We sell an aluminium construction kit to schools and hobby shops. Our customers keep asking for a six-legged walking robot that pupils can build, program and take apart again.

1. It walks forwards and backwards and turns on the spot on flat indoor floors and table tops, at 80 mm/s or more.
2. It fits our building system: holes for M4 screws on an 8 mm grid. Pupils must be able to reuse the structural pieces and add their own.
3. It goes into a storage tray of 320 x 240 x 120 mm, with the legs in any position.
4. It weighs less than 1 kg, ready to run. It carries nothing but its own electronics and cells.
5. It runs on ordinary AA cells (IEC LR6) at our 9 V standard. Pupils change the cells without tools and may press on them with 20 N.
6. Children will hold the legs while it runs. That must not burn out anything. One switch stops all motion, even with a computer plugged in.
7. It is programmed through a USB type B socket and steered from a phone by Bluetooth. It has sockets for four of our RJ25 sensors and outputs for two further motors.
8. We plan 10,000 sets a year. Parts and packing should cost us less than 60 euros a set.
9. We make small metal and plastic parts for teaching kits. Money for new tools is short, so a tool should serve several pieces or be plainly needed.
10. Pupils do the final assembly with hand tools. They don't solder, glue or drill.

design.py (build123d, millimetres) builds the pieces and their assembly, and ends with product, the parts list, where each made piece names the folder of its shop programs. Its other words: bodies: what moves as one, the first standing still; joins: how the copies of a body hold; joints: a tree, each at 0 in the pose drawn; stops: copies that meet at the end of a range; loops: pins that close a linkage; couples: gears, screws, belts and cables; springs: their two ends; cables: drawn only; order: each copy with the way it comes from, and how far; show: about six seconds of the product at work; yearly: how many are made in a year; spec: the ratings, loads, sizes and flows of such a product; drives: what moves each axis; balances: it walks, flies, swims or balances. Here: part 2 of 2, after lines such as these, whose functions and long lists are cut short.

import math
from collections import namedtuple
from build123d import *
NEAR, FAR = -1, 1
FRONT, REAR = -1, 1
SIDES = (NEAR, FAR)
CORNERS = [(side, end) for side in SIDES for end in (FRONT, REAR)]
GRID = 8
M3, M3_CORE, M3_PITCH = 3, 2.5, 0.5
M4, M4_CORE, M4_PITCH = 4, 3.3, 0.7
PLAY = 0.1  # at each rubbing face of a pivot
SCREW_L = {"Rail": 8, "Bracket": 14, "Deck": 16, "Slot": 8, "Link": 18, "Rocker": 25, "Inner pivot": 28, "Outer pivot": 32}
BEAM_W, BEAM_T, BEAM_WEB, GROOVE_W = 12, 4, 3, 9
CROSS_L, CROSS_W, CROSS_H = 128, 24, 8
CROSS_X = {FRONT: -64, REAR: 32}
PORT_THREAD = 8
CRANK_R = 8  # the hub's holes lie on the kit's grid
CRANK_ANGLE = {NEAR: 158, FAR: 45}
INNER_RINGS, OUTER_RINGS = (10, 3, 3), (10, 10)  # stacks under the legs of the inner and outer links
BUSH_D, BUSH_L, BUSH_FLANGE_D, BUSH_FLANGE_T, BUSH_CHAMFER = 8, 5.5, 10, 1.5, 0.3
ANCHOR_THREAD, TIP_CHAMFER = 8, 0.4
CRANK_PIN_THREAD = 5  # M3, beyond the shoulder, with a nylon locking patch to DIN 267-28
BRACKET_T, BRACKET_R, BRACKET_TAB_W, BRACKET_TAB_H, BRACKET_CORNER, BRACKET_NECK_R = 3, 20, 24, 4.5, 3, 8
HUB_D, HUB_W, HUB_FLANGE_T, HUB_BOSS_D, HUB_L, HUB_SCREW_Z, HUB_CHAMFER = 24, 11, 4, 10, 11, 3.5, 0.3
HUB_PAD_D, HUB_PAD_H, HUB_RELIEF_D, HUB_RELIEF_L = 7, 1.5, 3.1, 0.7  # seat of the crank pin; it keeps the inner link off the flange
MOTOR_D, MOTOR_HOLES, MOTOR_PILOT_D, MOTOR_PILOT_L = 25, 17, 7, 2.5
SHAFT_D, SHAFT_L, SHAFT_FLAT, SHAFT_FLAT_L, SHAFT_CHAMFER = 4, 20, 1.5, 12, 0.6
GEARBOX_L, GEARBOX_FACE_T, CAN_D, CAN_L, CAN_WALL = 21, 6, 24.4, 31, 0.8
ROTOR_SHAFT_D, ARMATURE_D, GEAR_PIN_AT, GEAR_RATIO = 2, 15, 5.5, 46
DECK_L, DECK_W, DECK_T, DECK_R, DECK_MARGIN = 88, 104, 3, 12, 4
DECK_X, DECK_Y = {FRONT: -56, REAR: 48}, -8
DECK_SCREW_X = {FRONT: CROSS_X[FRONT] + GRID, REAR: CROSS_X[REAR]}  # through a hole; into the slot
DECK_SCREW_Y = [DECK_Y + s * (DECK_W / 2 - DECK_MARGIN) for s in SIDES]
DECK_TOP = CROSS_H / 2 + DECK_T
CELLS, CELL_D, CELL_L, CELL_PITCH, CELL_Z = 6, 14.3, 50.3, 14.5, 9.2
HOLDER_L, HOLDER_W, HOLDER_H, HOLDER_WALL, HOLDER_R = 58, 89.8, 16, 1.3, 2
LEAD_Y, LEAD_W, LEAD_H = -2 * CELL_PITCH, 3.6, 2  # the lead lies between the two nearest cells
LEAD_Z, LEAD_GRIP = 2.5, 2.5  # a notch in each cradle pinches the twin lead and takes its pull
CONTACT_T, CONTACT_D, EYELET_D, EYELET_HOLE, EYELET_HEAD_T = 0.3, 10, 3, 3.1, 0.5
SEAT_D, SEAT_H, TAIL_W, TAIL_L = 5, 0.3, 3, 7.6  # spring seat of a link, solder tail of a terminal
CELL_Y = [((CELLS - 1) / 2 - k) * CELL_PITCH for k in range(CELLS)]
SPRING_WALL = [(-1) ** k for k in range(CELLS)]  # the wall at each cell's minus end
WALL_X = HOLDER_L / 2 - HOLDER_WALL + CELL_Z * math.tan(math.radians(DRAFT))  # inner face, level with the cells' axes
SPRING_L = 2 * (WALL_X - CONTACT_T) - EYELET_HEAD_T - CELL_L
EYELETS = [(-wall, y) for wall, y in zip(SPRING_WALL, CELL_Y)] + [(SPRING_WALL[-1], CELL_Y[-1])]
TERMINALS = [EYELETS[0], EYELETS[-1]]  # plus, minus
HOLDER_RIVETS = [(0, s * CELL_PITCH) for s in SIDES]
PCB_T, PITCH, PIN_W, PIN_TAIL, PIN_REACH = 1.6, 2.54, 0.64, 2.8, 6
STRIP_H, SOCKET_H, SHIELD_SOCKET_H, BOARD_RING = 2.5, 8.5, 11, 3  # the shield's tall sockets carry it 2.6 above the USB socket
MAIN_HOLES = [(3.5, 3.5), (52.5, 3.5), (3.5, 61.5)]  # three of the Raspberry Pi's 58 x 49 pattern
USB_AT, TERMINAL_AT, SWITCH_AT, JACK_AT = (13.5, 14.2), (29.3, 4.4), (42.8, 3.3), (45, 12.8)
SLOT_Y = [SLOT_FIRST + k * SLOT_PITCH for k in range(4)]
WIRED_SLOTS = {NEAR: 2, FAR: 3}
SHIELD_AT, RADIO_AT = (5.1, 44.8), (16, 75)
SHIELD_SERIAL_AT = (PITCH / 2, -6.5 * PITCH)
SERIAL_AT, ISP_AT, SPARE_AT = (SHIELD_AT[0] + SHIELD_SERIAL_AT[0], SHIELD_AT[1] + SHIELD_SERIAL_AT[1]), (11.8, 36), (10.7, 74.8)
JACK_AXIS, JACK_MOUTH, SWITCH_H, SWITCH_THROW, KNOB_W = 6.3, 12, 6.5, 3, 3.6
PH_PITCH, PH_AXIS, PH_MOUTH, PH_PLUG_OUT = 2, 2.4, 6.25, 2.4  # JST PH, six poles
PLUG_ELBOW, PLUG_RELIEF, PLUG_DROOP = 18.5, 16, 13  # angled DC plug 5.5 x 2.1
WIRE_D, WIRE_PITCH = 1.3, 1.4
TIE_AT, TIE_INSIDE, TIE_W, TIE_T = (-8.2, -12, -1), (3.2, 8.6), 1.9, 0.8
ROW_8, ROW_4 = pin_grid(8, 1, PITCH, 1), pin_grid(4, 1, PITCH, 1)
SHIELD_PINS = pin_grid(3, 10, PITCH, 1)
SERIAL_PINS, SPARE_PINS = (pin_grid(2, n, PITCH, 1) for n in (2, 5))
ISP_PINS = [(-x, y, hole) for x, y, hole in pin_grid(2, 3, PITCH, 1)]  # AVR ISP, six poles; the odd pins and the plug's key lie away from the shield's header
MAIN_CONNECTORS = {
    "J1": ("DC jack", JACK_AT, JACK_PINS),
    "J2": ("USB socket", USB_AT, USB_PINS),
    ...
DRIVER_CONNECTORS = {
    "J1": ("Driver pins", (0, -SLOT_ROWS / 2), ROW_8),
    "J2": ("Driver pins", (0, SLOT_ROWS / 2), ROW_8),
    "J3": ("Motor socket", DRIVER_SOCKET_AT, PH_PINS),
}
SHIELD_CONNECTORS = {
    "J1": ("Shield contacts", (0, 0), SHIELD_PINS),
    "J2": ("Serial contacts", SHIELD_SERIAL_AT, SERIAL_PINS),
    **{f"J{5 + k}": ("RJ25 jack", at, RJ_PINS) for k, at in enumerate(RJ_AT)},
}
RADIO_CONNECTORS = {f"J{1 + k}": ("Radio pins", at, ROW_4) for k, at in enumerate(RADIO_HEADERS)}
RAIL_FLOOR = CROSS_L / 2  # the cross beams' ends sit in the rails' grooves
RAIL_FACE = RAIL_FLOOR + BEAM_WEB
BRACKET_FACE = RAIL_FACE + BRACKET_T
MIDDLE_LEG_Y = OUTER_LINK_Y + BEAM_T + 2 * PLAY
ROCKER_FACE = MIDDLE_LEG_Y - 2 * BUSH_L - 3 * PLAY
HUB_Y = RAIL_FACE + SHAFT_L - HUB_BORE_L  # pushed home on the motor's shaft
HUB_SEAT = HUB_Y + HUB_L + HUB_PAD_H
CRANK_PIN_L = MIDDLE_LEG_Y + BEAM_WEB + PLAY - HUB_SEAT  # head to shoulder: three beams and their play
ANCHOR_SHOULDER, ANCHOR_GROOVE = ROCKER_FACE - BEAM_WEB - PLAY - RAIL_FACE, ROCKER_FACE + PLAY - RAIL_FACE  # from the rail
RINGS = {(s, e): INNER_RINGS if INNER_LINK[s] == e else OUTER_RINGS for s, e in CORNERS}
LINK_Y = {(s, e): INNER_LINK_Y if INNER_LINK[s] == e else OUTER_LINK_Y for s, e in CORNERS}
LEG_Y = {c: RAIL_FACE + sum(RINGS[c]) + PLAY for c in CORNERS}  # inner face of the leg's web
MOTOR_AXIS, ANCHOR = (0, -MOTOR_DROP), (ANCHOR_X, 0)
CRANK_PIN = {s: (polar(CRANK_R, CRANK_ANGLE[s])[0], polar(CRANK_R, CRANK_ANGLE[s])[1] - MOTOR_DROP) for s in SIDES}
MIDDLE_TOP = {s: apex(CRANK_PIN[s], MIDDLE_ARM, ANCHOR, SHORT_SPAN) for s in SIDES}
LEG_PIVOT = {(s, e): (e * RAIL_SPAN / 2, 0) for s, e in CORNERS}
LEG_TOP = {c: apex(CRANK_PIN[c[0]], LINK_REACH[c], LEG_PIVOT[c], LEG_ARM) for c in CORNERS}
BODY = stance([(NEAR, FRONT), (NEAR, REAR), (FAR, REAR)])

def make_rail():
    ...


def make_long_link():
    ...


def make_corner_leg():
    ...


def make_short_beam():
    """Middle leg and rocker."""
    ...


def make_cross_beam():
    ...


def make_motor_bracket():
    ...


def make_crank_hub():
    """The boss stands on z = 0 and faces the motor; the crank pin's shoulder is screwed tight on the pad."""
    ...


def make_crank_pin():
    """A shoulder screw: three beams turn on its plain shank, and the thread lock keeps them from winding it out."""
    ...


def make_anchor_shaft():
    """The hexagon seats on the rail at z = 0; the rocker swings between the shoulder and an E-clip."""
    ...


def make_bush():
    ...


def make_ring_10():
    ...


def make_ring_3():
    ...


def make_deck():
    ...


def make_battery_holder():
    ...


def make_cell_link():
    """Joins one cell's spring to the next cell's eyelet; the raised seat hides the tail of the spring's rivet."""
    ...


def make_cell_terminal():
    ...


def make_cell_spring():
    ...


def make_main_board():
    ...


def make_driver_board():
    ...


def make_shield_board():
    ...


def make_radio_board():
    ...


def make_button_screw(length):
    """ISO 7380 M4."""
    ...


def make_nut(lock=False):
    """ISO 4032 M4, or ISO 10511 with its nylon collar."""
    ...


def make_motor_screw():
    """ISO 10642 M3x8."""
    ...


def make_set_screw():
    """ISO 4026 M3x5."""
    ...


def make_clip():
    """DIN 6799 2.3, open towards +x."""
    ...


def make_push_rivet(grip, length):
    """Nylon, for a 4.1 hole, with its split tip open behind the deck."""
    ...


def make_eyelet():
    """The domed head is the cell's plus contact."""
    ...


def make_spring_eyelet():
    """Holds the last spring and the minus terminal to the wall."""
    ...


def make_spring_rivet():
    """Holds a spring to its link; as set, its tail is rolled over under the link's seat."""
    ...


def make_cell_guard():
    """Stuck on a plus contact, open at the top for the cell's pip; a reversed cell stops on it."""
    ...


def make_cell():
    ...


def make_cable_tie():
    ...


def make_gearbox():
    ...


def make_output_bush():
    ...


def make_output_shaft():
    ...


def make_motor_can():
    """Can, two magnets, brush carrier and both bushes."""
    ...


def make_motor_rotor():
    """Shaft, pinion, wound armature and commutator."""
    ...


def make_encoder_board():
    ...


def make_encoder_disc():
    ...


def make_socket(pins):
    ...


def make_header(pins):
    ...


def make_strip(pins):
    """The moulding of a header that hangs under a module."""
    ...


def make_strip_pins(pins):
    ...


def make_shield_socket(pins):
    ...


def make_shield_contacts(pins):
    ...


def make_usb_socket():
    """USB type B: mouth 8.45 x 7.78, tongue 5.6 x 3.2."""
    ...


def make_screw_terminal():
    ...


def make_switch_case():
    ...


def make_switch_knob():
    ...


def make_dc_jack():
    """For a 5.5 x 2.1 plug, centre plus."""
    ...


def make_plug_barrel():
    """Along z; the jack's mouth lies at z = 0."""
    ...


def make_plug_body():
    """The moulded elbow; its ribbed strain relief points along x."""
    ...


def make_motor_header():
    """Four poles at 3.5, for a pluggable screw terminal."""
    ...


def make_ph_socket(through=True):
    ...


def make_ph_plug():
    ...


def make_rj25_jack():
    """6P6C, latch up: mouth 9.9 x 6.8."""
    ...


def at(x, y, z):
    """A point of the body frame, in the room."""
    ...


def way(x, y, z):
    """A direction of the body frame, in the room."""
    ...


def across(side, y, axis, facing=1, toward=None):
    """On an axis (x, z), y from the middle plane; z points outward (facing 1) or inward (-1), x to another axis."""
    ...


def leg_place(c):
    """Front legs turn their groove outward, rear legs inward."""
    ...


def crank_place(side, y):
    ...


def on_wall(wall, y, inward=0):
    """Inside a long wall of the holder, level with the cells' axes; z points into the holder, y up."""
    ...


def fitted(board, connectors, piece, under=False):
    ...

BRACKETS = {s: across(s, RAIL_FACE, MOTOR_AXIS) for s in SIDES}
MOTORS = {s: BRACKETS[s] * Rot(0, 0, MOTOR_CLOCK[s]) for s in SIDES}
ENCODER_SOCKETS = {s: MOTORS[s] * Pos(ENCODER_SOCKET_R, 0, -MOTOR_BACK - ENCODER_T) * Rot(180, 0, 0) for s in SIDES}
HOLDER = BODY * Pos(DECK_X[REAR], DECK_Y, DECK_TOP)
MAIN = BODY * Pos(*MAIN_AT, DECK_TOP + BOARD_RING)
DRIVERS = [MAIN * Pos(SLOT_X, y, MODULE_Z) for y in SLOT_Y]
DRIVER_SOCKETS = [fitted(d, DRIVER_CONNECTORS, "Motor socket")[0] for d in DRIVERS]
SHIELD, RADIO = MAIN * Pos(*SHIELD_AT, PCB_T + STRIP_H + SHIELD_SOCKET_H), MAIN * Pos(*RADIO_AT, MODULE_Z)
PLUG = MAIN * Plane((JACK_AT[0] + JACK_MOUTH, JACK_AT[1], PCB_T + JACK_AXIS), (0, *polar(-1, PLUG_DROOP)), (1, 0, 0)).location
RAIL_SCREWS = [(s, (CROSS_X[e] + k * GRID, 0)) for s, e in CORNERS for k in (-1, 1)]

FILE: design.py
BRACKET_SCREWS = [(s, (k * GRID, 0)) for s in SIDES for k in (-1, 1)]

Ring = namedtuple("Ring", "length owner place")
ALL_RINGS = [Ring(length, c, across(c[0], RAIL_FACE + sum(RINGS[c][:k]), LEG_PIVOT[c])) for c in CORNERS for k, length in enumerate(RINGS[c])]
ALL_RINGS += [Ring(BOARD_RING, "board", MAIN * Pos(x, y, -BOARD_RING)) for x, y in MAIN_HOLES]

if __name__ == "__main__":
    rail, cross_beam, corner_leg, long_link, short_beam = make_rail(), make_cross_beam(), make_corner_leg(), make_long_link(), make_short_beam()
    bracket, hub, anchor_shaft, bush, deck = make_motor_bracket(), make_crank_hub(), make_anchor_shaft(), make_bush(), make_deck()
    rings = {10: make_ring_10(), 3: make_ring_3()}
    screw, crank_pin = {use: make_button_screw(length) for use, length in SCREW_L.items()}, make_crank_pin()
    nut, lock_nut, motor_screw, set_screw, clip = make_nut(), make_nut(lock=True), make_motor_screw(), make_set_screw(), make_clip()
    board_rivet, holder_rivet = make_push_rivet(PCB_T + BOARD_RING + DECK_T, 10), make_push_rivet(HOLDER_WALL + DECK_T, 6)
    gearbox, output_bush, output_shaft, motor_can, rotor = make_gearbox(), make_output_bush(), make_output_shaft(), make_motor_can(), make_motor_rotor()
    encoder_board, encoder_disc, encoder_socket = make_encoder_board(), make_encoder_disc(), make_ph_socket(through=False)
    cell, cell_link, cell_terminal, cell_spring = make_cell(), make_cell_link(), make_cell_terminal(), make_cell_spring()
    eyelet, spring_rivet, cell_guard = make_eyelet(), make_spring_rivet(), make_cell_guard()
    driver_board, socket_8, socket_4, motor_header = make_driver_board(), make_socket(ROW_8), make_socket(ROW_4), make_motor_header()
    strip_8, pins_8, strip_4, pins_4 = make_strip(ROW_8), make_strip_pins(ROW_8), make_strip(ROW_4), make_strip_pins(ROW_4)
    ph_socket, ph_plug, rj25_jack = make_ph_socket(), make_ph_plug(), make_rj25_jack()
    assembly = Compound(children=[
        *[BODY * Pos(CROSS_X[e], 0, 0) * Rot(0, 0, 90) * cross_beam for e in (FRONT, REAR)],  # Cross beam
        *[across(s, RAIL_FACE, LEG_PIVOT[s, FRONT], -1, LEG_PIVOT[s, REAR]) * rail for s in SIDES],  # Rail
        *[across(s, RAIL_FACE, p) * screw["Rail"] for s, p in RAIL_SCREWS],  # Rail screw
        *[BRACKETS[s] * bracket for s in SIDES],  # Motor bracket
        *[across(s, BRACKET_FACE, p) * screw["Bracket"] for s, p in BRACKET_SCREWS],  # Bracket screw
        *[across(s, RAIL_FLOOR, p, -1) * nut for s, p in BRACKET_SCREWS],  # Bracket nut
        *[MOTORS[s] * gearbox for s in SIDES],  # Gearbox
        *[MOTORS[s] * output_bush for s in SIDES],  # Output bush
        *[crank_place(s, RAIL_FACE) * output_shaft for s in SIDES],  # Output shaft
        *[MOTORS[s] * motor_can for s in SIDES],  # Motor can
        *[MOTORS[s] * rotor for s in SIDES],  # Motor rotor
        *[MOTORS[s] * encoder_board for s in SIDES],  # Encoder board
        *[MOTORS[s] * encoder_disc for s in SIDES],  # Encoder disc
        *[ENCODER_SOCKETS[s] * encoder_socket for s in SIDES],  # Encoder socket
        *[MOTORS[s] * Pos(k * MOTOR_HOLES / 2, 0, BRACKET_T - 0.04) * motor_screw for s in SIDES for k in (-1, 1)],  # Motor screw
        *[crank_place(s, HUB_Y) * hub for s in SIDES],  # Crank hub
        *[crank_place(s, HUB_Y + HUB_SCREW_Z) * Pos(0, SHAFT_FLAT + 5, 0) * Rot(-90, 0, 0) * set_screw for s in SIDES],  # Set screw
        *[across(s, HUB_SEAT + CRANK_PIN_L, CRANK_PIN[s]) * crank_pin for s in SIDES],  # Crank pin
        *[leg_place(c) * corner_leg for c in CORNERS],  # Corner leg
        *[across(c[0], LEG_Y[c] + BEAM_WEB + PLAY, LEG_PIVOT[c]) * screw["Inner pivot"] for c in CORNERS if RINGS[c] == INNER_RINGS],  # Inner pivot screw
        *[across(c[0], LEG_Y[c] + BEAM_WEB + PLAY, LEG_PIVOT[c]) * screw["Outer pivot"] for c in CORNERS if RINGS[c] == OUTER_RINGS],  # Outer pivot screw
        *[across(c[0], RAIL_FLOOR, LEG_PIVOT[c], -1) * lock_nut for c in CORNERS],  # Pivot nut
        *[r.place * rings[10] for r in ALL_RINGS if r.length == 10],  # Ring 10
        *[r.place * rings[3] for r in ALL_RINGS if r.length == 3],  # Ring 3
        *[across(c[0], LINK_Y[c], LEG_TOP[c], 1, CRANK_PIN[c[0]]) * long_link for c in CORNERS],  # Long link
        *[across(c[0], LINK_Y[c] + BEAM_WEB + PLAY, LEG_TOP[c]) * screw["Link"] for c in CORNERS],  # Link screw
        *[across(c[0], LEG_Y[c], LEG_TOP[c], -1, LEG_PIVOT[c]) * lock_nut for c in CORNERS],  # Link nut
        *[across(c[0], LEG_Y[c] + BEAM_WEB + BUSH_L, LEG_TOP[c], -1) * bush for c in CORNERS],  # Bush
        *[across(s, ROCKER_FACE + k * BUSH_L, MIDDLE_TOP[s]) * bush for s in SIDES for k in (0, 1)],  # Bush
        *[across(s, MIDDLE_LEG_Y, MIDDLE_TOP[s], 1, CRANK_PIN[s]) * short_beam for s in SIDES],  # Middle leg
        *[across(s, ROCKER_FACE, MIDDLE_TOP[s], -1, ANCHOR) * short_beam for s in SIDES],  # Rocker
        *[across(s, MIDDLE_LEG_Y + BEAM_WEB + PLAY, MIDDLE_TOP[s]) * screw["Rocker"] for s in SIDES],  # Rocker screw
        *[across(s, ROCKER_FACE - BEAM_WEB, MIDDLE_TOP[s], -1, ANCHOR) * lock_nut for s in SIDES],  # Rocker nut
        *[across(s, RAIL_FACE, ANCHOR) * anchor_shaft for s in SIDES],  # Anchor shaft
        *[across(s, RAIL_FLOOR, ANCHOR, -1) * nut for s in SIDES],  # Anchor nut
        *[across(s, RAIL_FACE + ANCHOR_GROOVE, ANCHOR) * clip for s in SIDES],  # Anchor clip
        *[BODY * Pos(DECK_X[e], DECK_Y, CROSS_H / 2) * Rot(0, 0, 0 if e == FRONT else 180) * deck for e in (FRONT, REAR)],  # Deck
        *[BODY * Pos(DECK_SCREW_X[FRONT], y, DECK_TOP) * screw["Deck"] for y in DECK_SCREW_Y],  # Deck screw
        *[BODY * Pos(DECK_SCREW_X[REAR], y, DECK_TOP) * screw["Slot"] for y in DECK_SCREW_Y],  # Slot screw
        *[BODY * Pos(DECK_SCREW_X[FRONT], y, -CROSS_H / 2) * Rot(180, 0, 0) * nut for y in DECK_SCREW_Y],  # Deck nut
        HOLDER * make_battery_holder(),  # Battery holder-1
        *[HOLDER * Pos(x, y, HOLDER_WALL) * holder_rivet for x, y in HOLDER_RIVETS],  # Holder rivet
        *[on_wall(w, y) * Rot(0, 0, 90 + 90 * w) * cell_link for w, y in EYELETS[1:CELLS]],  # Cell link
        *[on_wall(w, y) * cell_terminal for w, y in TERMINALS],  # Cell terminal
        *[on_wall(w, y, CONTACT_T) * eyelet for w, y in EYELETS[:CELLS]],  # Eyelet
        *[on_wall(w, y, CONTACT_T) * cell_guard for w, y in EYELETS[:CELLS]],  # Cell guard
        on_wall(*EYELETS[CELLS], CONTACT_T) * make_spring_eyelet(),  # Spring eyelet-1
        *[on_wall(w, y, CONTACT_T + SEAT_H) * spring_rivet for w, y in zip(SPRING_WALL[:-1], CELL_Y)],  # Spring rivet
        *[on_wall(w, y, CONTACT_T) * cell_spring for w, y in zip(SPRING_WALL, CELL_Y)],  # Cell spring
        *[on_wall(w, y, CONTACT_T + SPRING_L) * cell for w, y in zip(SPRING_WALL, CELL_Y)],  # Cell
        MAIN * make_main_board(),  # Main board-1
        *[MAIN * Pos(x, y, PCB_T) * board_rivet for x, y in MAIN_HOLES],  # Board rivet
        MAIN * Pos(*JACK_AT, PCB_T) * make_dc_jack(),  # DC jack-1
        MAIN * Pos(*USB_AT, PCB_T) * make_usb_socket(),  # USB socket-1
        MAIN * Pos(*TERMINAL_AT, PCB_T) * make_screw_terminal(),  # Screw terminal-1
        MAIN * Pos(*SWITCH_AT, PCB_T) * make_switch_case(),  # Switch case-1
        MAIN * Pos(*SWITCH_AT, PCB_T) * Pos(SWITCH_THROW / 2, 0, 0) * make_switch_knob(),  # Switch knob-1
        *[p * socket_8 for p in fitted(MAIN, MAIN_CONNECTORS, "Power socket")],  # Power socket
        *[p * socket_8 for p in fitted(MAIN, MAIN_CONNECTORS, "Signal socket")],  # Signal socket
        *[p * motor_header for p in fitted(MAIN, MAIN_CONNECTORS, "Motor header")],  # Motor header
        *[p * socket_4 for p in fitted(MAIN, MAIN_CONNECTORS, "Radio socket")],  # Radio socket
        MAIN * Pos(*SHIELD_AT, PCB_T) * make_header(SHIELD_PINS),  # Shield header-1
        MAIN * Pos(*SERIAL_AT, PCB_T) * make_header(SERIAL_PINS),  # Serial header-1
        MAIN * Pos(*ISP_AT, PCB_T) * make_header(ISP_PINS),  # ISP header-1
        MAIN * Pos(*SPARE_AT, PCB_T) * make_header(SPARE_PINS),  # Spare header-1
        *[d * driver_board for d in DRIVERS],  # Driver board
        *[p * strip_8 for d in DRIVERS for p in fitted(d, DRIVER_CONNECTORS, "Driver pins", under=True)],  # Driver strip
        *[p * pins_8 for d in DRIVERS for p in fitted(d, DRIVER_CONNECTORS, "Driver pins", under=True)],  # Driver pins
        *[p * ph_socket for p in DRIVER_SOCKETS],  # Motor socket
        SHIELD * make_shield_board(),  # Shield board-1
        SHIELD * make_shield_socket(SHIELD_PINS),  # Shield socket-1
        SHIELD * make_shield_contacts(SHIELD_PINS),  # Shield contacts-1
        SHIELD * Pos(*SHIELD_SERIAL_AT) * make_shield_socket(SERIAL_PINS),  # Serial socket-1
        SHIELD * Pos(*SHIELD_SERIAL_AT) * make_shield_contacts(SERIAL_PINS),  # Serial contacts-1
        *[p * rj25_jack for p in fitted(SHIELD, SHIELD_CONNECTORS, "RJ25 jack")],  # RJ25 jack
        RADIO * make_radio_board(),  # Radio board-1
        *[p * strip_4 for p in fitted(RADIO, RADIO_CONNECTORS, "Radio pins", under=True)],  # Radio strip
        *[p * pins_4 for p in fitted(RADIO, RADIO_CONNECTORS, "Radio pins", under=True)],  # Radio pins
        *[p * ph_plug for s in SIDES for p in (DRIVER_SOCKETS[WIRED_SLOTS[s]], ENCODER_SOCKETS[s])],  # Motor plug
        PLUG * make_plug_barrel(),  # Plug barrel-1
        PLUG * make_plug_body(),  # Plug body-1
        BODY * Plane(TIE_AT, (1, 0, 0), (0, -1, 0)).location * make_cable_tie(),  # Cable tie-1
    ])


# ---------------------------------------------------------------- product
BLUE, BLACK, WHITE, YELLOW, RED, GREEN = "#0a9fdc anodised aluminium", "black plastic", "white plastic", "#e8c21c plastic", "#c8141c plastic", "#5cb85c plastic"
SIDE_NAME, END_NAME = {NEAR: "near", FAR: "far"}, {FRONT: "front", REAR: "rear"}
UP, DOWN = way(0, 0, 1), way(0, 0, -1)
GEARMOTOR = "25 mm DC encoder motor with 46:1 spur gearbox, 9 V, 185 rpm, stall 0.5 N m at 2 A, long shaft 4 x 20"


def copies(name, *numbers):
    return [f"{name}-{n}" for n in numbers]


def made(folder, material, finish, **more):
    return {"folder": folder, "material": material, "finish": finish, **more}


def bought(name, material, finish, grams, **more):
    return {"bought": name, "material": material, "finish": finish, "grams": grams, **more}


def thread(d, pitch, start, end, male=False):
    return {"male": male, "d": d, "pitch": pitch, "from": start, "to": end}


def put(names, direction=None, travel=30):
    return {"put": [names] if isinstance(names, str) else names, **({"from": direction, "travel": travel} if direction else {})}


def ring_names(owner):
    return [f"Ring {r.length}-{sum(q.length == r.length for q in ALL_RINGS[:k + 1])}" for k, r in enumerate(ALL_RINGS) if r.owner == owner]


def hinge(name, on, moves, side, y, axis):
    return {"name": name, "type": "hinge", "on": on, "moves": moves, "at": at(axis[0], side * y, axis[1]), "axis": way(0, 1, 0)}


pieces = {
    "Rail": made("rail", "aluminium 6061-T6", BLUE),
    "Long link": made("long_link", "aluminium 6061-T6", BLUE),
    "Corner leg": made("corner_leg", "aluminium 6061-T6", BLUE),
    "Middle leg": made("short_beam", "aluminium 6061-T6", BLUE),
    "Rocker": made("short_beam", "aluminium 6061-T6", BLUE),
    "Cross beam": made("cross_beam", "aluminium 6061-T6", BLUE, threads=[
        thread(M4, M4_PITCH, (e * CROSS_L / 2, s * GRID, 0), (e * (CROSS_L / 2 - PORT_THREAD), s * GRID, 0)) for s, e in CORNERS]),
    "Motor bracket": made("motor_bracket", "aluminium 6061-T6", BLUE),
    "Crank hub": made("crank_hub", "aluminium 6061-T6", "aluminium", threads=[
        thread(M3, M3_PITCH, (CRANK_R, 0, HUB_L + HUB_PAD_H - HUB_RELIEF_L), (CRANK_R, 0, HUB_L - HUB_FLANGE_T)),
        thread(M3, M3_PITCH, (0, HUB_BOSS_D / 2, HUB_SCREW_Z), (0, SHAFT_D / 2, HUB_SCREW_Z))]),
    "Crank pin": made("crank_pin", "bolt steel 23MnB4", "nickel", threads=[thread(M3, M3_PITCH, (0, 0, -CRANK_PIN_L - CRANK_PIN_THREAD), (0, 0, -CRANK_PIN_L - M3_PITCH), male=True)]),
    "Anchor shaft": made("anchor_shaft", "cold-heading steel C10C", "zinc steel", threads=[thread(M4, M4_PITCH, (0, 0, -ANCHOR_THREAD), (0, 0, -2 * M4_PITCH), male=True)]),
    "Bush": made("bush", "brass C360", "brass"),
    **{f"Ring {n}": made(f"ring_{n}", "PA6", WHITE) for n in (10, 3)},
    "Deck": made("deck", "acrylic", "clear"),
    "Battery holder": made("battery_holder", "ABS", BLACK),
    "Cell link": made("cell_link", "brass C260", "nickel"),
    "Cell terminal": made("cell_terminal", "brass C260", "nickel"),
    "Cell spring": made("cell_spring", "spring steel", "nickel"),
    **{f"{n} board": made(f"{n.lower()}_board", "FR4", BLACK) for n in ("Main", "Driver", "Shield", "Radio")},
    **{f"{use} screw": {"bought": f"ISO7380 M4x{length}", "finish": "nickel"} for use, length in SCREW_L.items()},
    "Anchor clip": {"bought": "DIN6799 2.3"},
    **{f"{n} nut": {"bought": "ISO4032 M4", "finish": "nickel"} for n in ("Bracket", "Anchor", "Deck")},
    **{f"{n} nut": {"bought": "ISO10511 M4", "finish": "nickel"} for n in ("Pivot", "Link", "Rocker")},
    "Motor screw": {"bought": "ISO10642 M3x8", "finish": "nickel"},
    "Set screw": {"bought": "ISO4026 M3x5"},  # with a nylon locking patch
    "Cell": {"bought": "CELL AA", "finish": "nickel", "grams": 23},
    "Eyelet": bought("semi-tubular rivet 3 x 3 with a domed head, nickel-plated brass", "brass", "nickel", 0.15, set=True),
    "Spring eyelet": bought("semi-tubular shoulder rivet 3 x 3, nickel-plated brass", "brass", "nickel", 0.2, set=True),
    "Spring rivet": bought("semi-tubular shoulder rivet 3 x 1.2, nickel-plated brass", "brass", "nickel", 0.1, set=True),
    "Cell guard": bought("self-adhesive battery insulator, PVC, 1 thick, die-cut", "PVC", RED, 0.06),
    "Board rivet": bought("nylon push rivet R4100", "PA6", WHITE, 0.2, flexible=True),
    "Holder rivet": bought("nylon push rivet R4060", "PA6", WHITE, 0.15, flexible=True),
    "Cable tie": bought("nylon cable tie 1.9 x 100", "PA6", BLACK, 0.1),
    "Gearbox": bought(GEARMOTOR, "steel", "zinc steel", 32, threads=[thread(M3, M3_PITCH, (s * MOTOR_HOLES / 2, 0, 0), (s * MOTOR_HOLES / 2, 0, -GEARBOX_FACE_T)) for s in SIDES]),
    "Output bush": bought(GEARMOTOR, "sintered bronze", "bronze", 1.5),
    "Output shaft": bought(GEARMOTOR, "steel", "steel", 3),
    "Motor can": bought(GEARMOTOR, "steel", "zinc steel", 35),
    "Motor rotor": bought(GEARMOTOR, "steel", "copper", 19),
    "Encoder board": bought(GEARMOTOR, "FR4", BLACK, 2),
    "Encoder disc": bought(GEARMOTOR, "PA6", BLACK, 2),
    "Encoder socket": bought(GEARMOTOR, "PA6", WHITE, 0.5),
    "DC jack": bought("shielded DC jack 5.5 x 2.1, 24 V 5 A", "brass", "nickel", 3, inside=BLACK),
    "USB socket": bought("USB type B socket, right angle", "brass", "nickel", 3.3, inside=WHITE),
    "Screw terminal": bought("screw terminal, 4 poles at 3.5, 10 A", "PA6", GREEN, 2.6),
    "Switch case": bought("slide switch SPDT with detent, 30 V 5 A", "steel", "nickel", 1.3),
    "Switch knob": bought("slide switch SPDT with detent, 30 V 5 A", "PA6", BLACK, 0.2),
    "Power socket": bought("socket strip 1 x 8 at 2.54, 3 A, red", "PBT-GF30", RED, 0.6),
    "Signal socket": bought("socket strip 1 x 8 at 2.54, 3 A, black", "PBT-GF30", BLACK, 0.6),
    "Radio socket": bought("socket strip 1 x 4 at 2.54, 3 A, blue", "PBT-GF30", "#1c3cb4 plastic", 0.3),
    "Motor header": bought("terminal header, 4 poles at 3.5, 8 A", "PA6", GREEN, 1.3),
    **{f"{n} header": bought(f"pin header {nx} x {ny} at 2.54, 3 A", "PBT-GF30", YELLOW, 0.06 * nx * ny) for n, nx, ny in (("Shield", 3, 10), ("Serial", 2, 2), ("ISP", 2, 3), ("Spare", 2, 5))},
    "Driver strip": bought("pin header 1 x 8 at 2.54, 3 A", "PBT-GF30", RED, 0.2),
    "Driver pins": bought("pin header 1 x 8 at 2.54, 3 A", "brass", "nickel", 0.3),
    "Radio strip": bought("pin header 1 x 4 at 2.54, 3 A", "PBT-GF30", BLACK, 0.1),
    "Radio pins": bought("pin header 1 x 4 at 2.54, 3 A", "brass", "nickel", 0.15),
    "Shield socket": bought("socket strip 3 x 10 at 2.54, 11 high, 3 A", "PBT-GF30", "dark grey plastic", 2.2),
    "Shield contacts": bought("socket strip 3 x 10 at 2.54, 11 high, 3 A", "brass", "nickel", 0.7),
    "Serial socket": bought("socket strip 2 x 2 at 2.54, 11 high, 3 A", "PBT-GF30", BLACK, 0.3),
    "Serial contacts": bought("socket strip 2 x 2 at 2.54, 11 high, 3 A", "brass", "nickel", 0.1),
    "RJ25 jack": bought("modular jack RJ25 6P6C, 1.5 A", "PBT-GF30", BLACK, 2),
    "Motor socket": bought("JST PH socket, 6 poles, right angle, 2 A", "PA6", WHITE, 0.5),
    "Motor plug": bought("JST PH plug, 6 poles, 2 A, crimped on the motor cable", "PA6", WHITE, 0.4),
    "Plug barrel": bought("angled DC plug 5.5 x 2.1, 5 A, moulded on its lead", "brass", "nickel", 2),
    "Plug body": bought("angled DC plug 5.5 x 2.1, 5 A, moulded on its lead", "PVC", BLACK, 2.5),
}

# Pivot screws, lock nuts, bushes and rings have end play and may turn with either beam; each is counted to one body
bodies, joints, loops, couples, drives, joins = {"frame": ["Cross beam-1"]}, [], [], [], [], []
order = [put("Cross beam-1"), put("Rail-1", way(0, NEAR, 0)), put("Cross beam-2", way(0, FAR, 0)), put("Rail-2", way(0, FAR, 0))]

for n, s in enumerate(SIDES, 1):
    side, out, inward = SIDE_NAME[s], way(0, s, 0), way(0, -s, 0)
    crank, middle, rocker, rotor_body = (f"{side} {part}" for part in ("crank", "middle leg", "rocker", "rotor"))
    corners = [(k, c, f"{side} {END_NAME[c[1]]}") for k, c in enumerate(CORNERS, 1) if c[0] == s]
    inner, outer = (k for k, c, _ in sorted(corners, key=lambda row: LINK_Y[row[1]]))
    pair = (2 * n - 1, 2 * n)

    bodies[crank] = [f"{part}-{n}" for part in ("Output shaft", "Crank hub", "Set screw", "Crank pin")]
    bodies[rotor_body] = [f"Motor rotor-{n}", f"Encoder disc-{n}"]
    bodies[middle] = [f"Middle leg-{n}"]
    bodies[rocker] = [f"Rocker-{n}", f"Rocker screw-{n}", f"Rocker nut-{n}", *copies("Bush", *(4 + k for k in pair))]
    joints += [
        hinge(crank, "frame", crank, s, RAIL_FACE, MOTOR_AXIS),
        hinge(rotor_body, "frame", rotor_body, s, RAIL_FACE - GEARBOX_L, MOTOR_AXIS),
        hinge(middle, crank, middle, s, MIDDLE_LEG_Y + BEAM_WEB / 2, CRANK_PIN[s]),
        hinge(rocker, "frame", rocker, s, ROCKER_FACE - BEAM_WEB / 2, ANCHOR),
    ]
    loops.append({"between": [middle, rocker], "at": at(MIDDLE_TOP[s][0], s * (MIDDLE_LEG_Y + BEAM_WEB / 2), MIDDLE_TOP[s][1]), "axis": way(0, 1, 0)})
    couples.append({"follows": rotor_body, "drive": crank, "ratio": GEAR_RATIO, "between": [f"Motor rotor-{n}", f"Output shaft-{n}"], "unit": True})
    drives.append({"joint": crank, "by": [f"Motor can-{n}", f"Motor rotor-{n}"], "rated": 0.15, "peak": 0.5, "speed": 185 * 6})  # the motor's own peak; its driver stops at 0.15
    for k, c, name in corners:
        bodies[f"{name} leg"] = [f"{part}-{k}" for part in ("Corner leg", "Link screw", "Link nut", "Bush")]
        bodies[f"{name} link"] = [f"Long link-{k}"]
        joints += [
            hinge(f"{name} leg", "frame", f"{name} leg", s, LEG_Y[c] + BEAM_WEB / 2, LEG_PIVOT[c]),
            hinge(f"{name} link", crank, f"{name} link", s, LINK_Y[c] + BEAM_WEB / 2, CRANK_PIN[s]),
        ]
        loops.append({"between": [f"{name} link", f"{name} leg"], "at": at(LEG_TOP[c][0], s * (LINK_Y[c] + BEAM_WEB / 2), LEG_TOP[c][1]), "axis": way(0, 1, 0)})

    order += [
        put(copies("Rail screw", *range(4 * n - 3, 4 * n + 1)), out),
        {"group": f"{side} drive", "steps": [
            put([f"{part}-{n}" for part in ("Gearbox", "Output bush", "Output shaft", "Motor can", "Motor rotor", "Encoder board", "Encoder disc", "Encoder socket")]),
            put(f"Motor bracket-{n}", out), put(copies("Motor screw", *pair), out), put(f"Crank hub-{n}", out),
            put(f"Set screw-{n}", tuple(Plane(crank_place(s, 0)).y_dir), 10),
            put(f"Motor plug-{2 * n}", tuple(Plane(ENCODER_SOCKETS[s]).x_dir), 10)]},
        put(f"@{side} drive", DOWN, 50), put(copies("Bracket screw", *pair), out), put(copies("Bracket nut", *pair), inward, 12),
        put(f"Anchor shaft-{n}", out), put(f"Anchor nut-{n}", inward, 20),
        put(f"Rocker-{n}", out), put(f"Anchor clip-{n}", way(s, 0, 0), 12),
    ]
    for k, c, name in corners:
        pivot = "Inner pivot screw" if k == inner else "Outer pivot screw"
        order += [
            {"group": f"{name} leg", "steps": [put(f"{pivot}-{n}"), put(f"Corner leg-{k}", inward, 35), *[put(r, inward, 35) for r in reversed(ring_names(c))]]},
            put(f"@{name} leg", out), put(f"Pivot nut-{k}", inward, 15),
        ]
    for k in (inner, outer):  # bushes ride in on their screws; the crank pin goes through all three beams last
        order += [
            {"group": f"link {k}", "steps": [put(f"Link screw-{k}"), put(f"Long link-{k}", inward), put(f"Bush-{k}", inward)]},
            put(f"@link {k}", out), put(f"Link nut-{k}", inward, 12),
        ]
    order += [
        {"group": middle, "steps": [put(f"Rocker screw-{n}"), put(f"Middle leg-{n}", inward), *[put(f"Bush-{4 + k}", inward) for k in reversed(pair)]]},
        put(f"@{middle}", out), put(f"Rocker nut-{n}", inward, 12), put(f"Crank pin-{n}", out),
    ]

bodies["switch knob"] = ["Switch knob-1"]
joints.append({"name": "power switch", "type": "slide", "on": "frame", "moves": "switch knob", "at": tuple((MAIN * Pos(*SWITCH_AT, PCB_T + SWITCH_H)).position),
               "axis": way(1, 0, 0), "range": [-SWITCH_THROW, 0], "holds_by": ["Switch knob-1", "Switch case-1"]})

# Decks and battery
# Five springs are riveted to their links on the bench, and the sixth lies under its eyelet; all contacts are riveted in cold.
# The lead is drawn in through the rear wall and up out of the box, and soldered to the two terminals before they go in.
contacts = ["Cell terminal-1", *copies("Cell link", *range(1, CELLS)), "Cell terminal-2"]
eyelets = [*copies("Eyelet", *range(1, CELLS + 1)), "Spring eyelet-1"]
holder_steps = [put("Battery holder-1")]

for k, (contact, eyelet_name, (wall, _)) in enumerate(zip(contacts, eyelets, EYELETS)):
    into, spring = way(-wall, 0, 0), f"Cell spring-{k}"
    if 0 < k < CELLS:
        holder_steps += [{"group": f"contact {k}", "steps": [put(contact), put(spring, into, 10), put(f"Spring rivet-{k}", into, 10)]}, put(f"@contact {k}", into, 10)]
        joins += [[f"Spring rivet-{k}", held, "stake"] for held in (contact, spring)]
    else:
        holder_steps.append(put(contact, into, 10))
    if k == CELLS:
        holder_steps.append(put(spring, into, 10))
        joins.append([eyelet_name, spring, "stake"])
    holder_steps.append(put(eyelet_name, into, 10))
    joins += [[eyelet_name, contact, "stake"], [eyelet_name, "Battery holder-1", "stake"]]
    if k < CELLS:
        holder_steps.append(put(f"Cell guard-{k + 1}", into, 10))
        joins.append([f"Cell guard-{k + 1}", contact, "glue"])
joins += [[rivet, "Deck-2", "snap"] for rivet in copies("Holder rivet", 1, 2)]
joins += [[rivet, "Deck-1", "snap"] for rivet in copies("Board rivet", 1, 2, 3)]
order += [
    put(copies("Deck", 1, 2), UP), put(copies("Deck screw", 1, 2) + copies("Slot screw", 1, 2), UP), put(copies("Deck nut", 1, 2), DOWN, 12),
    {"group": "holder", "steps": holder_steps}, put("@holder", UP), put(copies("Holder rivet", 1, 2), UP),
]

# Boards. "solder" means a connector's leads, not its moulding; "press" means sprung contacts that are plugged and pulled by hand
listed = [piece for piece, _, _ in MAIN_CONNECTORS.values()]
main_parts = [f"{piece}-{listed[:k + 1].count(piece)}" for k, piece in enumerate(listed)]
joins += [[part, "Main board-1", "solder"] for part in main_parts]
controller_steps = [put("Main board-1"), put([p for p in main_parts if p != "Switch case-1"], UP), put(["Switch case-1", "Switch knob-1"], UP)]
for k in range(1, len(SLOT_Y) + 1):
    rows = {2 * k - 1: f"Power socket-{k}", 2 * k: f"Signal socket-{k}"}
    joins += [[f"Motor socket-{k}", f"Driver board-{k}", "solder"]]
    joins += [join for r, socket in rows.items() for join in ([f"Driver pins-{r}", f"Driver board-{k}", "solder"], [f"Driver pins-{r}", socket, "press"])]
    controller_steps += [
        {"group": f"driver {k}", "steps": [put(f"Driver board-{k}"), *[put([f"Driver strip-{r}", f"Driver pins-{r}"], DOWN) for r in rows], put(f"Motor socket-{k}", UP)]},
        put(f"@driver {k}", UP),
    ]
# Drivers, rivets and the rings on the rivets go on at the bench; shield and radio cover rivets and follow them
controller_steps += [put(copies("Board rivet", 1, 2, 3), UP), put(ring_names("board"), DOWN)]
order += [{"group": "controller", "steps": controller_steps}, put("@controller", UP)]
jacks, shield_sockets = copies("RJ25 jack", 1, 2, 3, 4), [[f"{n} socket-1", f"{n} contacts-1"] for n in ("Shield", "Serial")]
joins += [[part, "Shield board-1", "solder"] for part in (*jacks, *shield_sockets[0], *shield_sockets[1])] + [[f"{n} header-1", f"{n} socket-1", "press"] for n in ("Shield", "Serial")]
joins += [join for k in (1, 2) for join in ([f"Radio pins-{k}", "Radio board-1", "solder"], [f"Radio pins-{k}", f"Radio socket-{k}", "press"])]
order += [
    {"group": "shield", "steps": [put("Shield board-1"), *[put(socket, DOWN) for socket in shield_sockets], put(jacks, UP)]}, put("@shield", UP),
    {"group": "radio", "steps": [put("Radio board-1"), *[put([f"Radio strip-{k}", f"Radio pins-{k}"], DOWN) for k in (1, 2)]]}, put("@radio", UP),
]

# Plugs and cells
for n, s in enumerate(SIDES, 1):
    joins += [[f"Motor plug-{2 * n - 1}", f"Motor socket-{WIRED_SLOTS[s] + 1}", "press"], [f"Motor plug-{2 * n}", f"Encoder socket-{n}", "press"]]
    order.append(put(f"Motor plug-{2 * n - 1}", way(1, 0, 0), 10))
joins.append(["Plug barrel-1", "DC jack-1", "press"])
order += [put(["Plug barrel-1", "Plug body-1"], way(1, 0, 0), 12), {"put": ["Cable tie-1"], "in_place": "tied"}, *[put(f"Cell-{k + 1}", UP) for k in range(CELLS)]]
joins += [[f"Cell-{k + 1}", "Battery holder-1", "rests"] for k in range(CELLS)]  # each is also clamped end to end by its spring, with 5 N


def on_piece(place, point, direction):
    """A cable's point and heading, given in a piece's own frame."""
    start = (place * Pos(*point)).position
    return ["frame", tuple(start), tuple(((place * Pos(*point) * Pos(*direction)).position - start).normalized())]


def motor_cable(side, route):
    """Six cores side by side, pin for pin from a driver's plug to an encoder's; the route's rows are middle, heading and the way the cores spread."""
    cores = []
    for k, colour in enumerate((RED, RED, WHITE, WHITE, BLACK, BLACK)):
        lane, tip = k - 2.5, PH_MOUTH + PH_PLUG_OUT
        through = [on_piece(BODY, Vector(p) + Vector(spread).normalized() * lane * WIRE_PITCH, heading) for p, heading, spread in route]
        cores.append({"d": WIRE_D, "finish": colour, "through": [
            on_piece(DRIVER_SOCKETS[WIRED_SLOTS[side]], (tip, lane * PH_PITCH, PH_AXIS), (1, 0, 0)), *through,
            on_piece(ENCODER_SOCKETS[side], (tip, lane * PH_PITCH, PH_AXIS), (-1, 0, 0))]})
    return cores


def battery_core(terminal, lane):
    """From a terminal's tail between two cells, out of the rear wall, round the deck's edge and under it to the plug."""
    wall, y = terminal
    z, turn, shift = LEAD_Z, math.copysign(1, LEAD_Y - y), lane * WIRE_PITCH / 2
    x = wall * (WALL_X - CONTACT_T - WIRE_D / 2)
    inside = [((x, y, z), (0, turn, 0)), ((x, LEAD_Y + shift - 5 * turn, z), (0, turn, 0)), ((x + 5, LEAD_Y + shift, z), (1, 0, 0)), ((HOLDER_L / 2 + 2, LEAD_Y + shift, z), (1, 0, 0))]
    outside = [on_piece(BODY, Vector(p) + Vector(spread).normalized() * shift, heading) for p, heading, spread in BATTERY_ROUTE]
    return {"d": WIRE_D, "finish": BLACK, "through": [*[on_piece(HOLDER, p, h) for p, h in inside], *outside, on_piece(PLUG, (PLUG_RELIEF, 0, PLUG_ELBOW - shift), (-1, 0, 0))]}


X, Y, Z = Vector(1, 0, 0), Vector(0, 1, 0), Vector(0, 0, 1)
MOTOR_ROUTES = {  # the slack of both cables is wound once round the near motor
    NEAR: [((-17, 5, 27), (1, -0.25, -0.1), (0.25, 1, 0)), ((-6, -5, 19), (0.4, -0.8, -0.8), (0.7, 0.7, -0.3)), ((-3.5, -19, 5), (0.1, -0.8, -1), (0.3, 0.75, -0.6)), ((4, -28, -5.5), (1, -0.3, -0.6), Y),
           ((14.5, -30, -20), -Z, Y), ((0, -31, -34.5), -X, Y), ((-20, -30, -35), (-1, 0.3, -0.1), (0.2, 0.7, 0.7)), ((-31, -19, -36.5), Y, (-0.2, 0, 1))],
    FAR: [((-18, 22.5, 28), (1, 0, 0.2), Y), ((-10, 21, 21), (0, -0.2, -1), Y), ((-8, 12, 4), (0, -0.8, -0.7), (0, 0.7, -0.8)), ((-7.5, -6, -1), -Y, -Z), ((-7.5, -20, -1), -Y, -Z),
          ((-5.5, -35, -2), (0.5, -1, -0.1), (0.6, 0.3, -0.7)), ((6, -42, -6), (1, -0.2, -0.6), Y), ((15, -43, -20), -Z, Y), ((0, -44, -35), -X, Y), ((-20, -47, -21), Z, Y),
          ((-22, -37, -6), (-0.2, 1, 0.3), (0, 0.3, -1)), ((-29, -12, -3), (-0.2, 1, 0), (-0.2, 0, -1)), ((-30, 0, -3), Y, (-0.4, 0, -1))],
}
BATTERY_ROUTE = [((90, -37, 9.5), X, Y), ((94.3, -37, 5.2), -Z, Y), ((90, -37, 0.9), -X, Y), ((48, -18, -5.5), (-1, 0.6, 0), Y), ((18, -1, -5.5), (-1, 0.3, 0), Y), ((-1, 1, -4.5), (-1, 0, 0.2), (0, 0.7, 0.7)),
                 ((-8.9, -8, -1), -Y, Z), ((-8.9, -20, -1), -Y, Z), ((-11.5, -48, 0), (-0.1, -1, 0), (-0.7, 0, 0.7)), ((-13.5, -56, 1), (-0.1, -1, 0.3), -X), ((-15.5, -61.7, 8), (-0.2, 0, 1), -X)]

# Supply rails
#   VBAT  9 V from six AA cells, 1.2 A peak (both motors starting): terminals, twin lead (AWG 22), DC plug and jack, power switch, resettable fuse (holds 2 A, trips at 4), a MOSFET against reversed cells.
#         The power switch is the stop: it cuts VM, also while USB keeps the logic running; a resistor in each driver input keeps the logic from feeding VM.
#   VM    VBAT behind the MOSFET, 1.2 A peak: an inner plane of the main board to the four driver slots and the two switched outputs.
#   +5V   1 A from VM through a blocking diode, a hold-up capacitor and a step-down converter that runs from 3 V up, or 0.5 A from USB through a resettable fuse and a diode:
#         microcontroller, USB bridge, shield (four RJ25 ports, unused) and radio (its own 3.3 V regulator).
#         A TVS array behind the USB socket clamps both data lines and the host's 5 V.
#   VCC   5 V, 15 mA, from a regulator on each driver: that motor's encoder.
# Near motor and encoder: driver 3 (MOSFET bridge, limited to 0.6 A by a fixed resistor, also for a starting or held motor; a resettable fuse trips at 1 A if the limit fails), six-core cable (AWG 24): motor +, motor -, encoder A, encoder B, VCC, ground.
# Far motor and encoder: driver 4, likewise. Drivers 1 and 2 are spare. There are no brakes, fans or other sensors, and no cable crosses a joint.
cables = [*motor_cable(NEAR, MOTOR_ROUTES[NEAR]), *motor_cable(FAR, MOTOR_ROUTES[FAR]), battery_core(TERMINALS[0], 1), battery_core(TERMINALS[1], -1)]

INTO_STEP = 180 - (CRANK_ANGLE[NEAR] - CRANK_ANGLE[FAR])

product = {
    "name": "Six-legged walking robot of an aluminium construction kit",
    "yearly": 10000,
    "pieces": pieces,
    "bodies": bodies,
    "joins": joins,
    "joints": joints,
    "loops": loops,
    "couples": couples,
    "drives": drives,
    "stops": [{"joint": "power switch", "at": end, "between": ["Switch knob-1", "Switch case-1"]} for end in (-SWITCH_THROW, 0)],
    "springs": [{"copy": f"Cell spring-{k}", **{end: ["frame", tuple(on_wall(w, y, CONTACT_T + rise).position)] for end, rise in (("from", 0), ("to", SPRING_L))}}
                for k, (w, y) in enumerate(zip(SPRING_WALL, CELL_Y), 1)],
    "cables": cables,
    "order": order,
    "balances": True,
    "show": [
        {"move": {"far crank": INTO_STEP}, "seconds": 0.5},
        {"move": {"near crank": -720, "far crank": INTO_STEP - 720}, "seconds": 3.5, "steady": True},
        {"move": {"near crank": -1080, "far crank": INTO_STEP - 360}, "seconds": 2, "steady": True},
    ],
    "spec": {"grams": 900, "volts": 9},
}
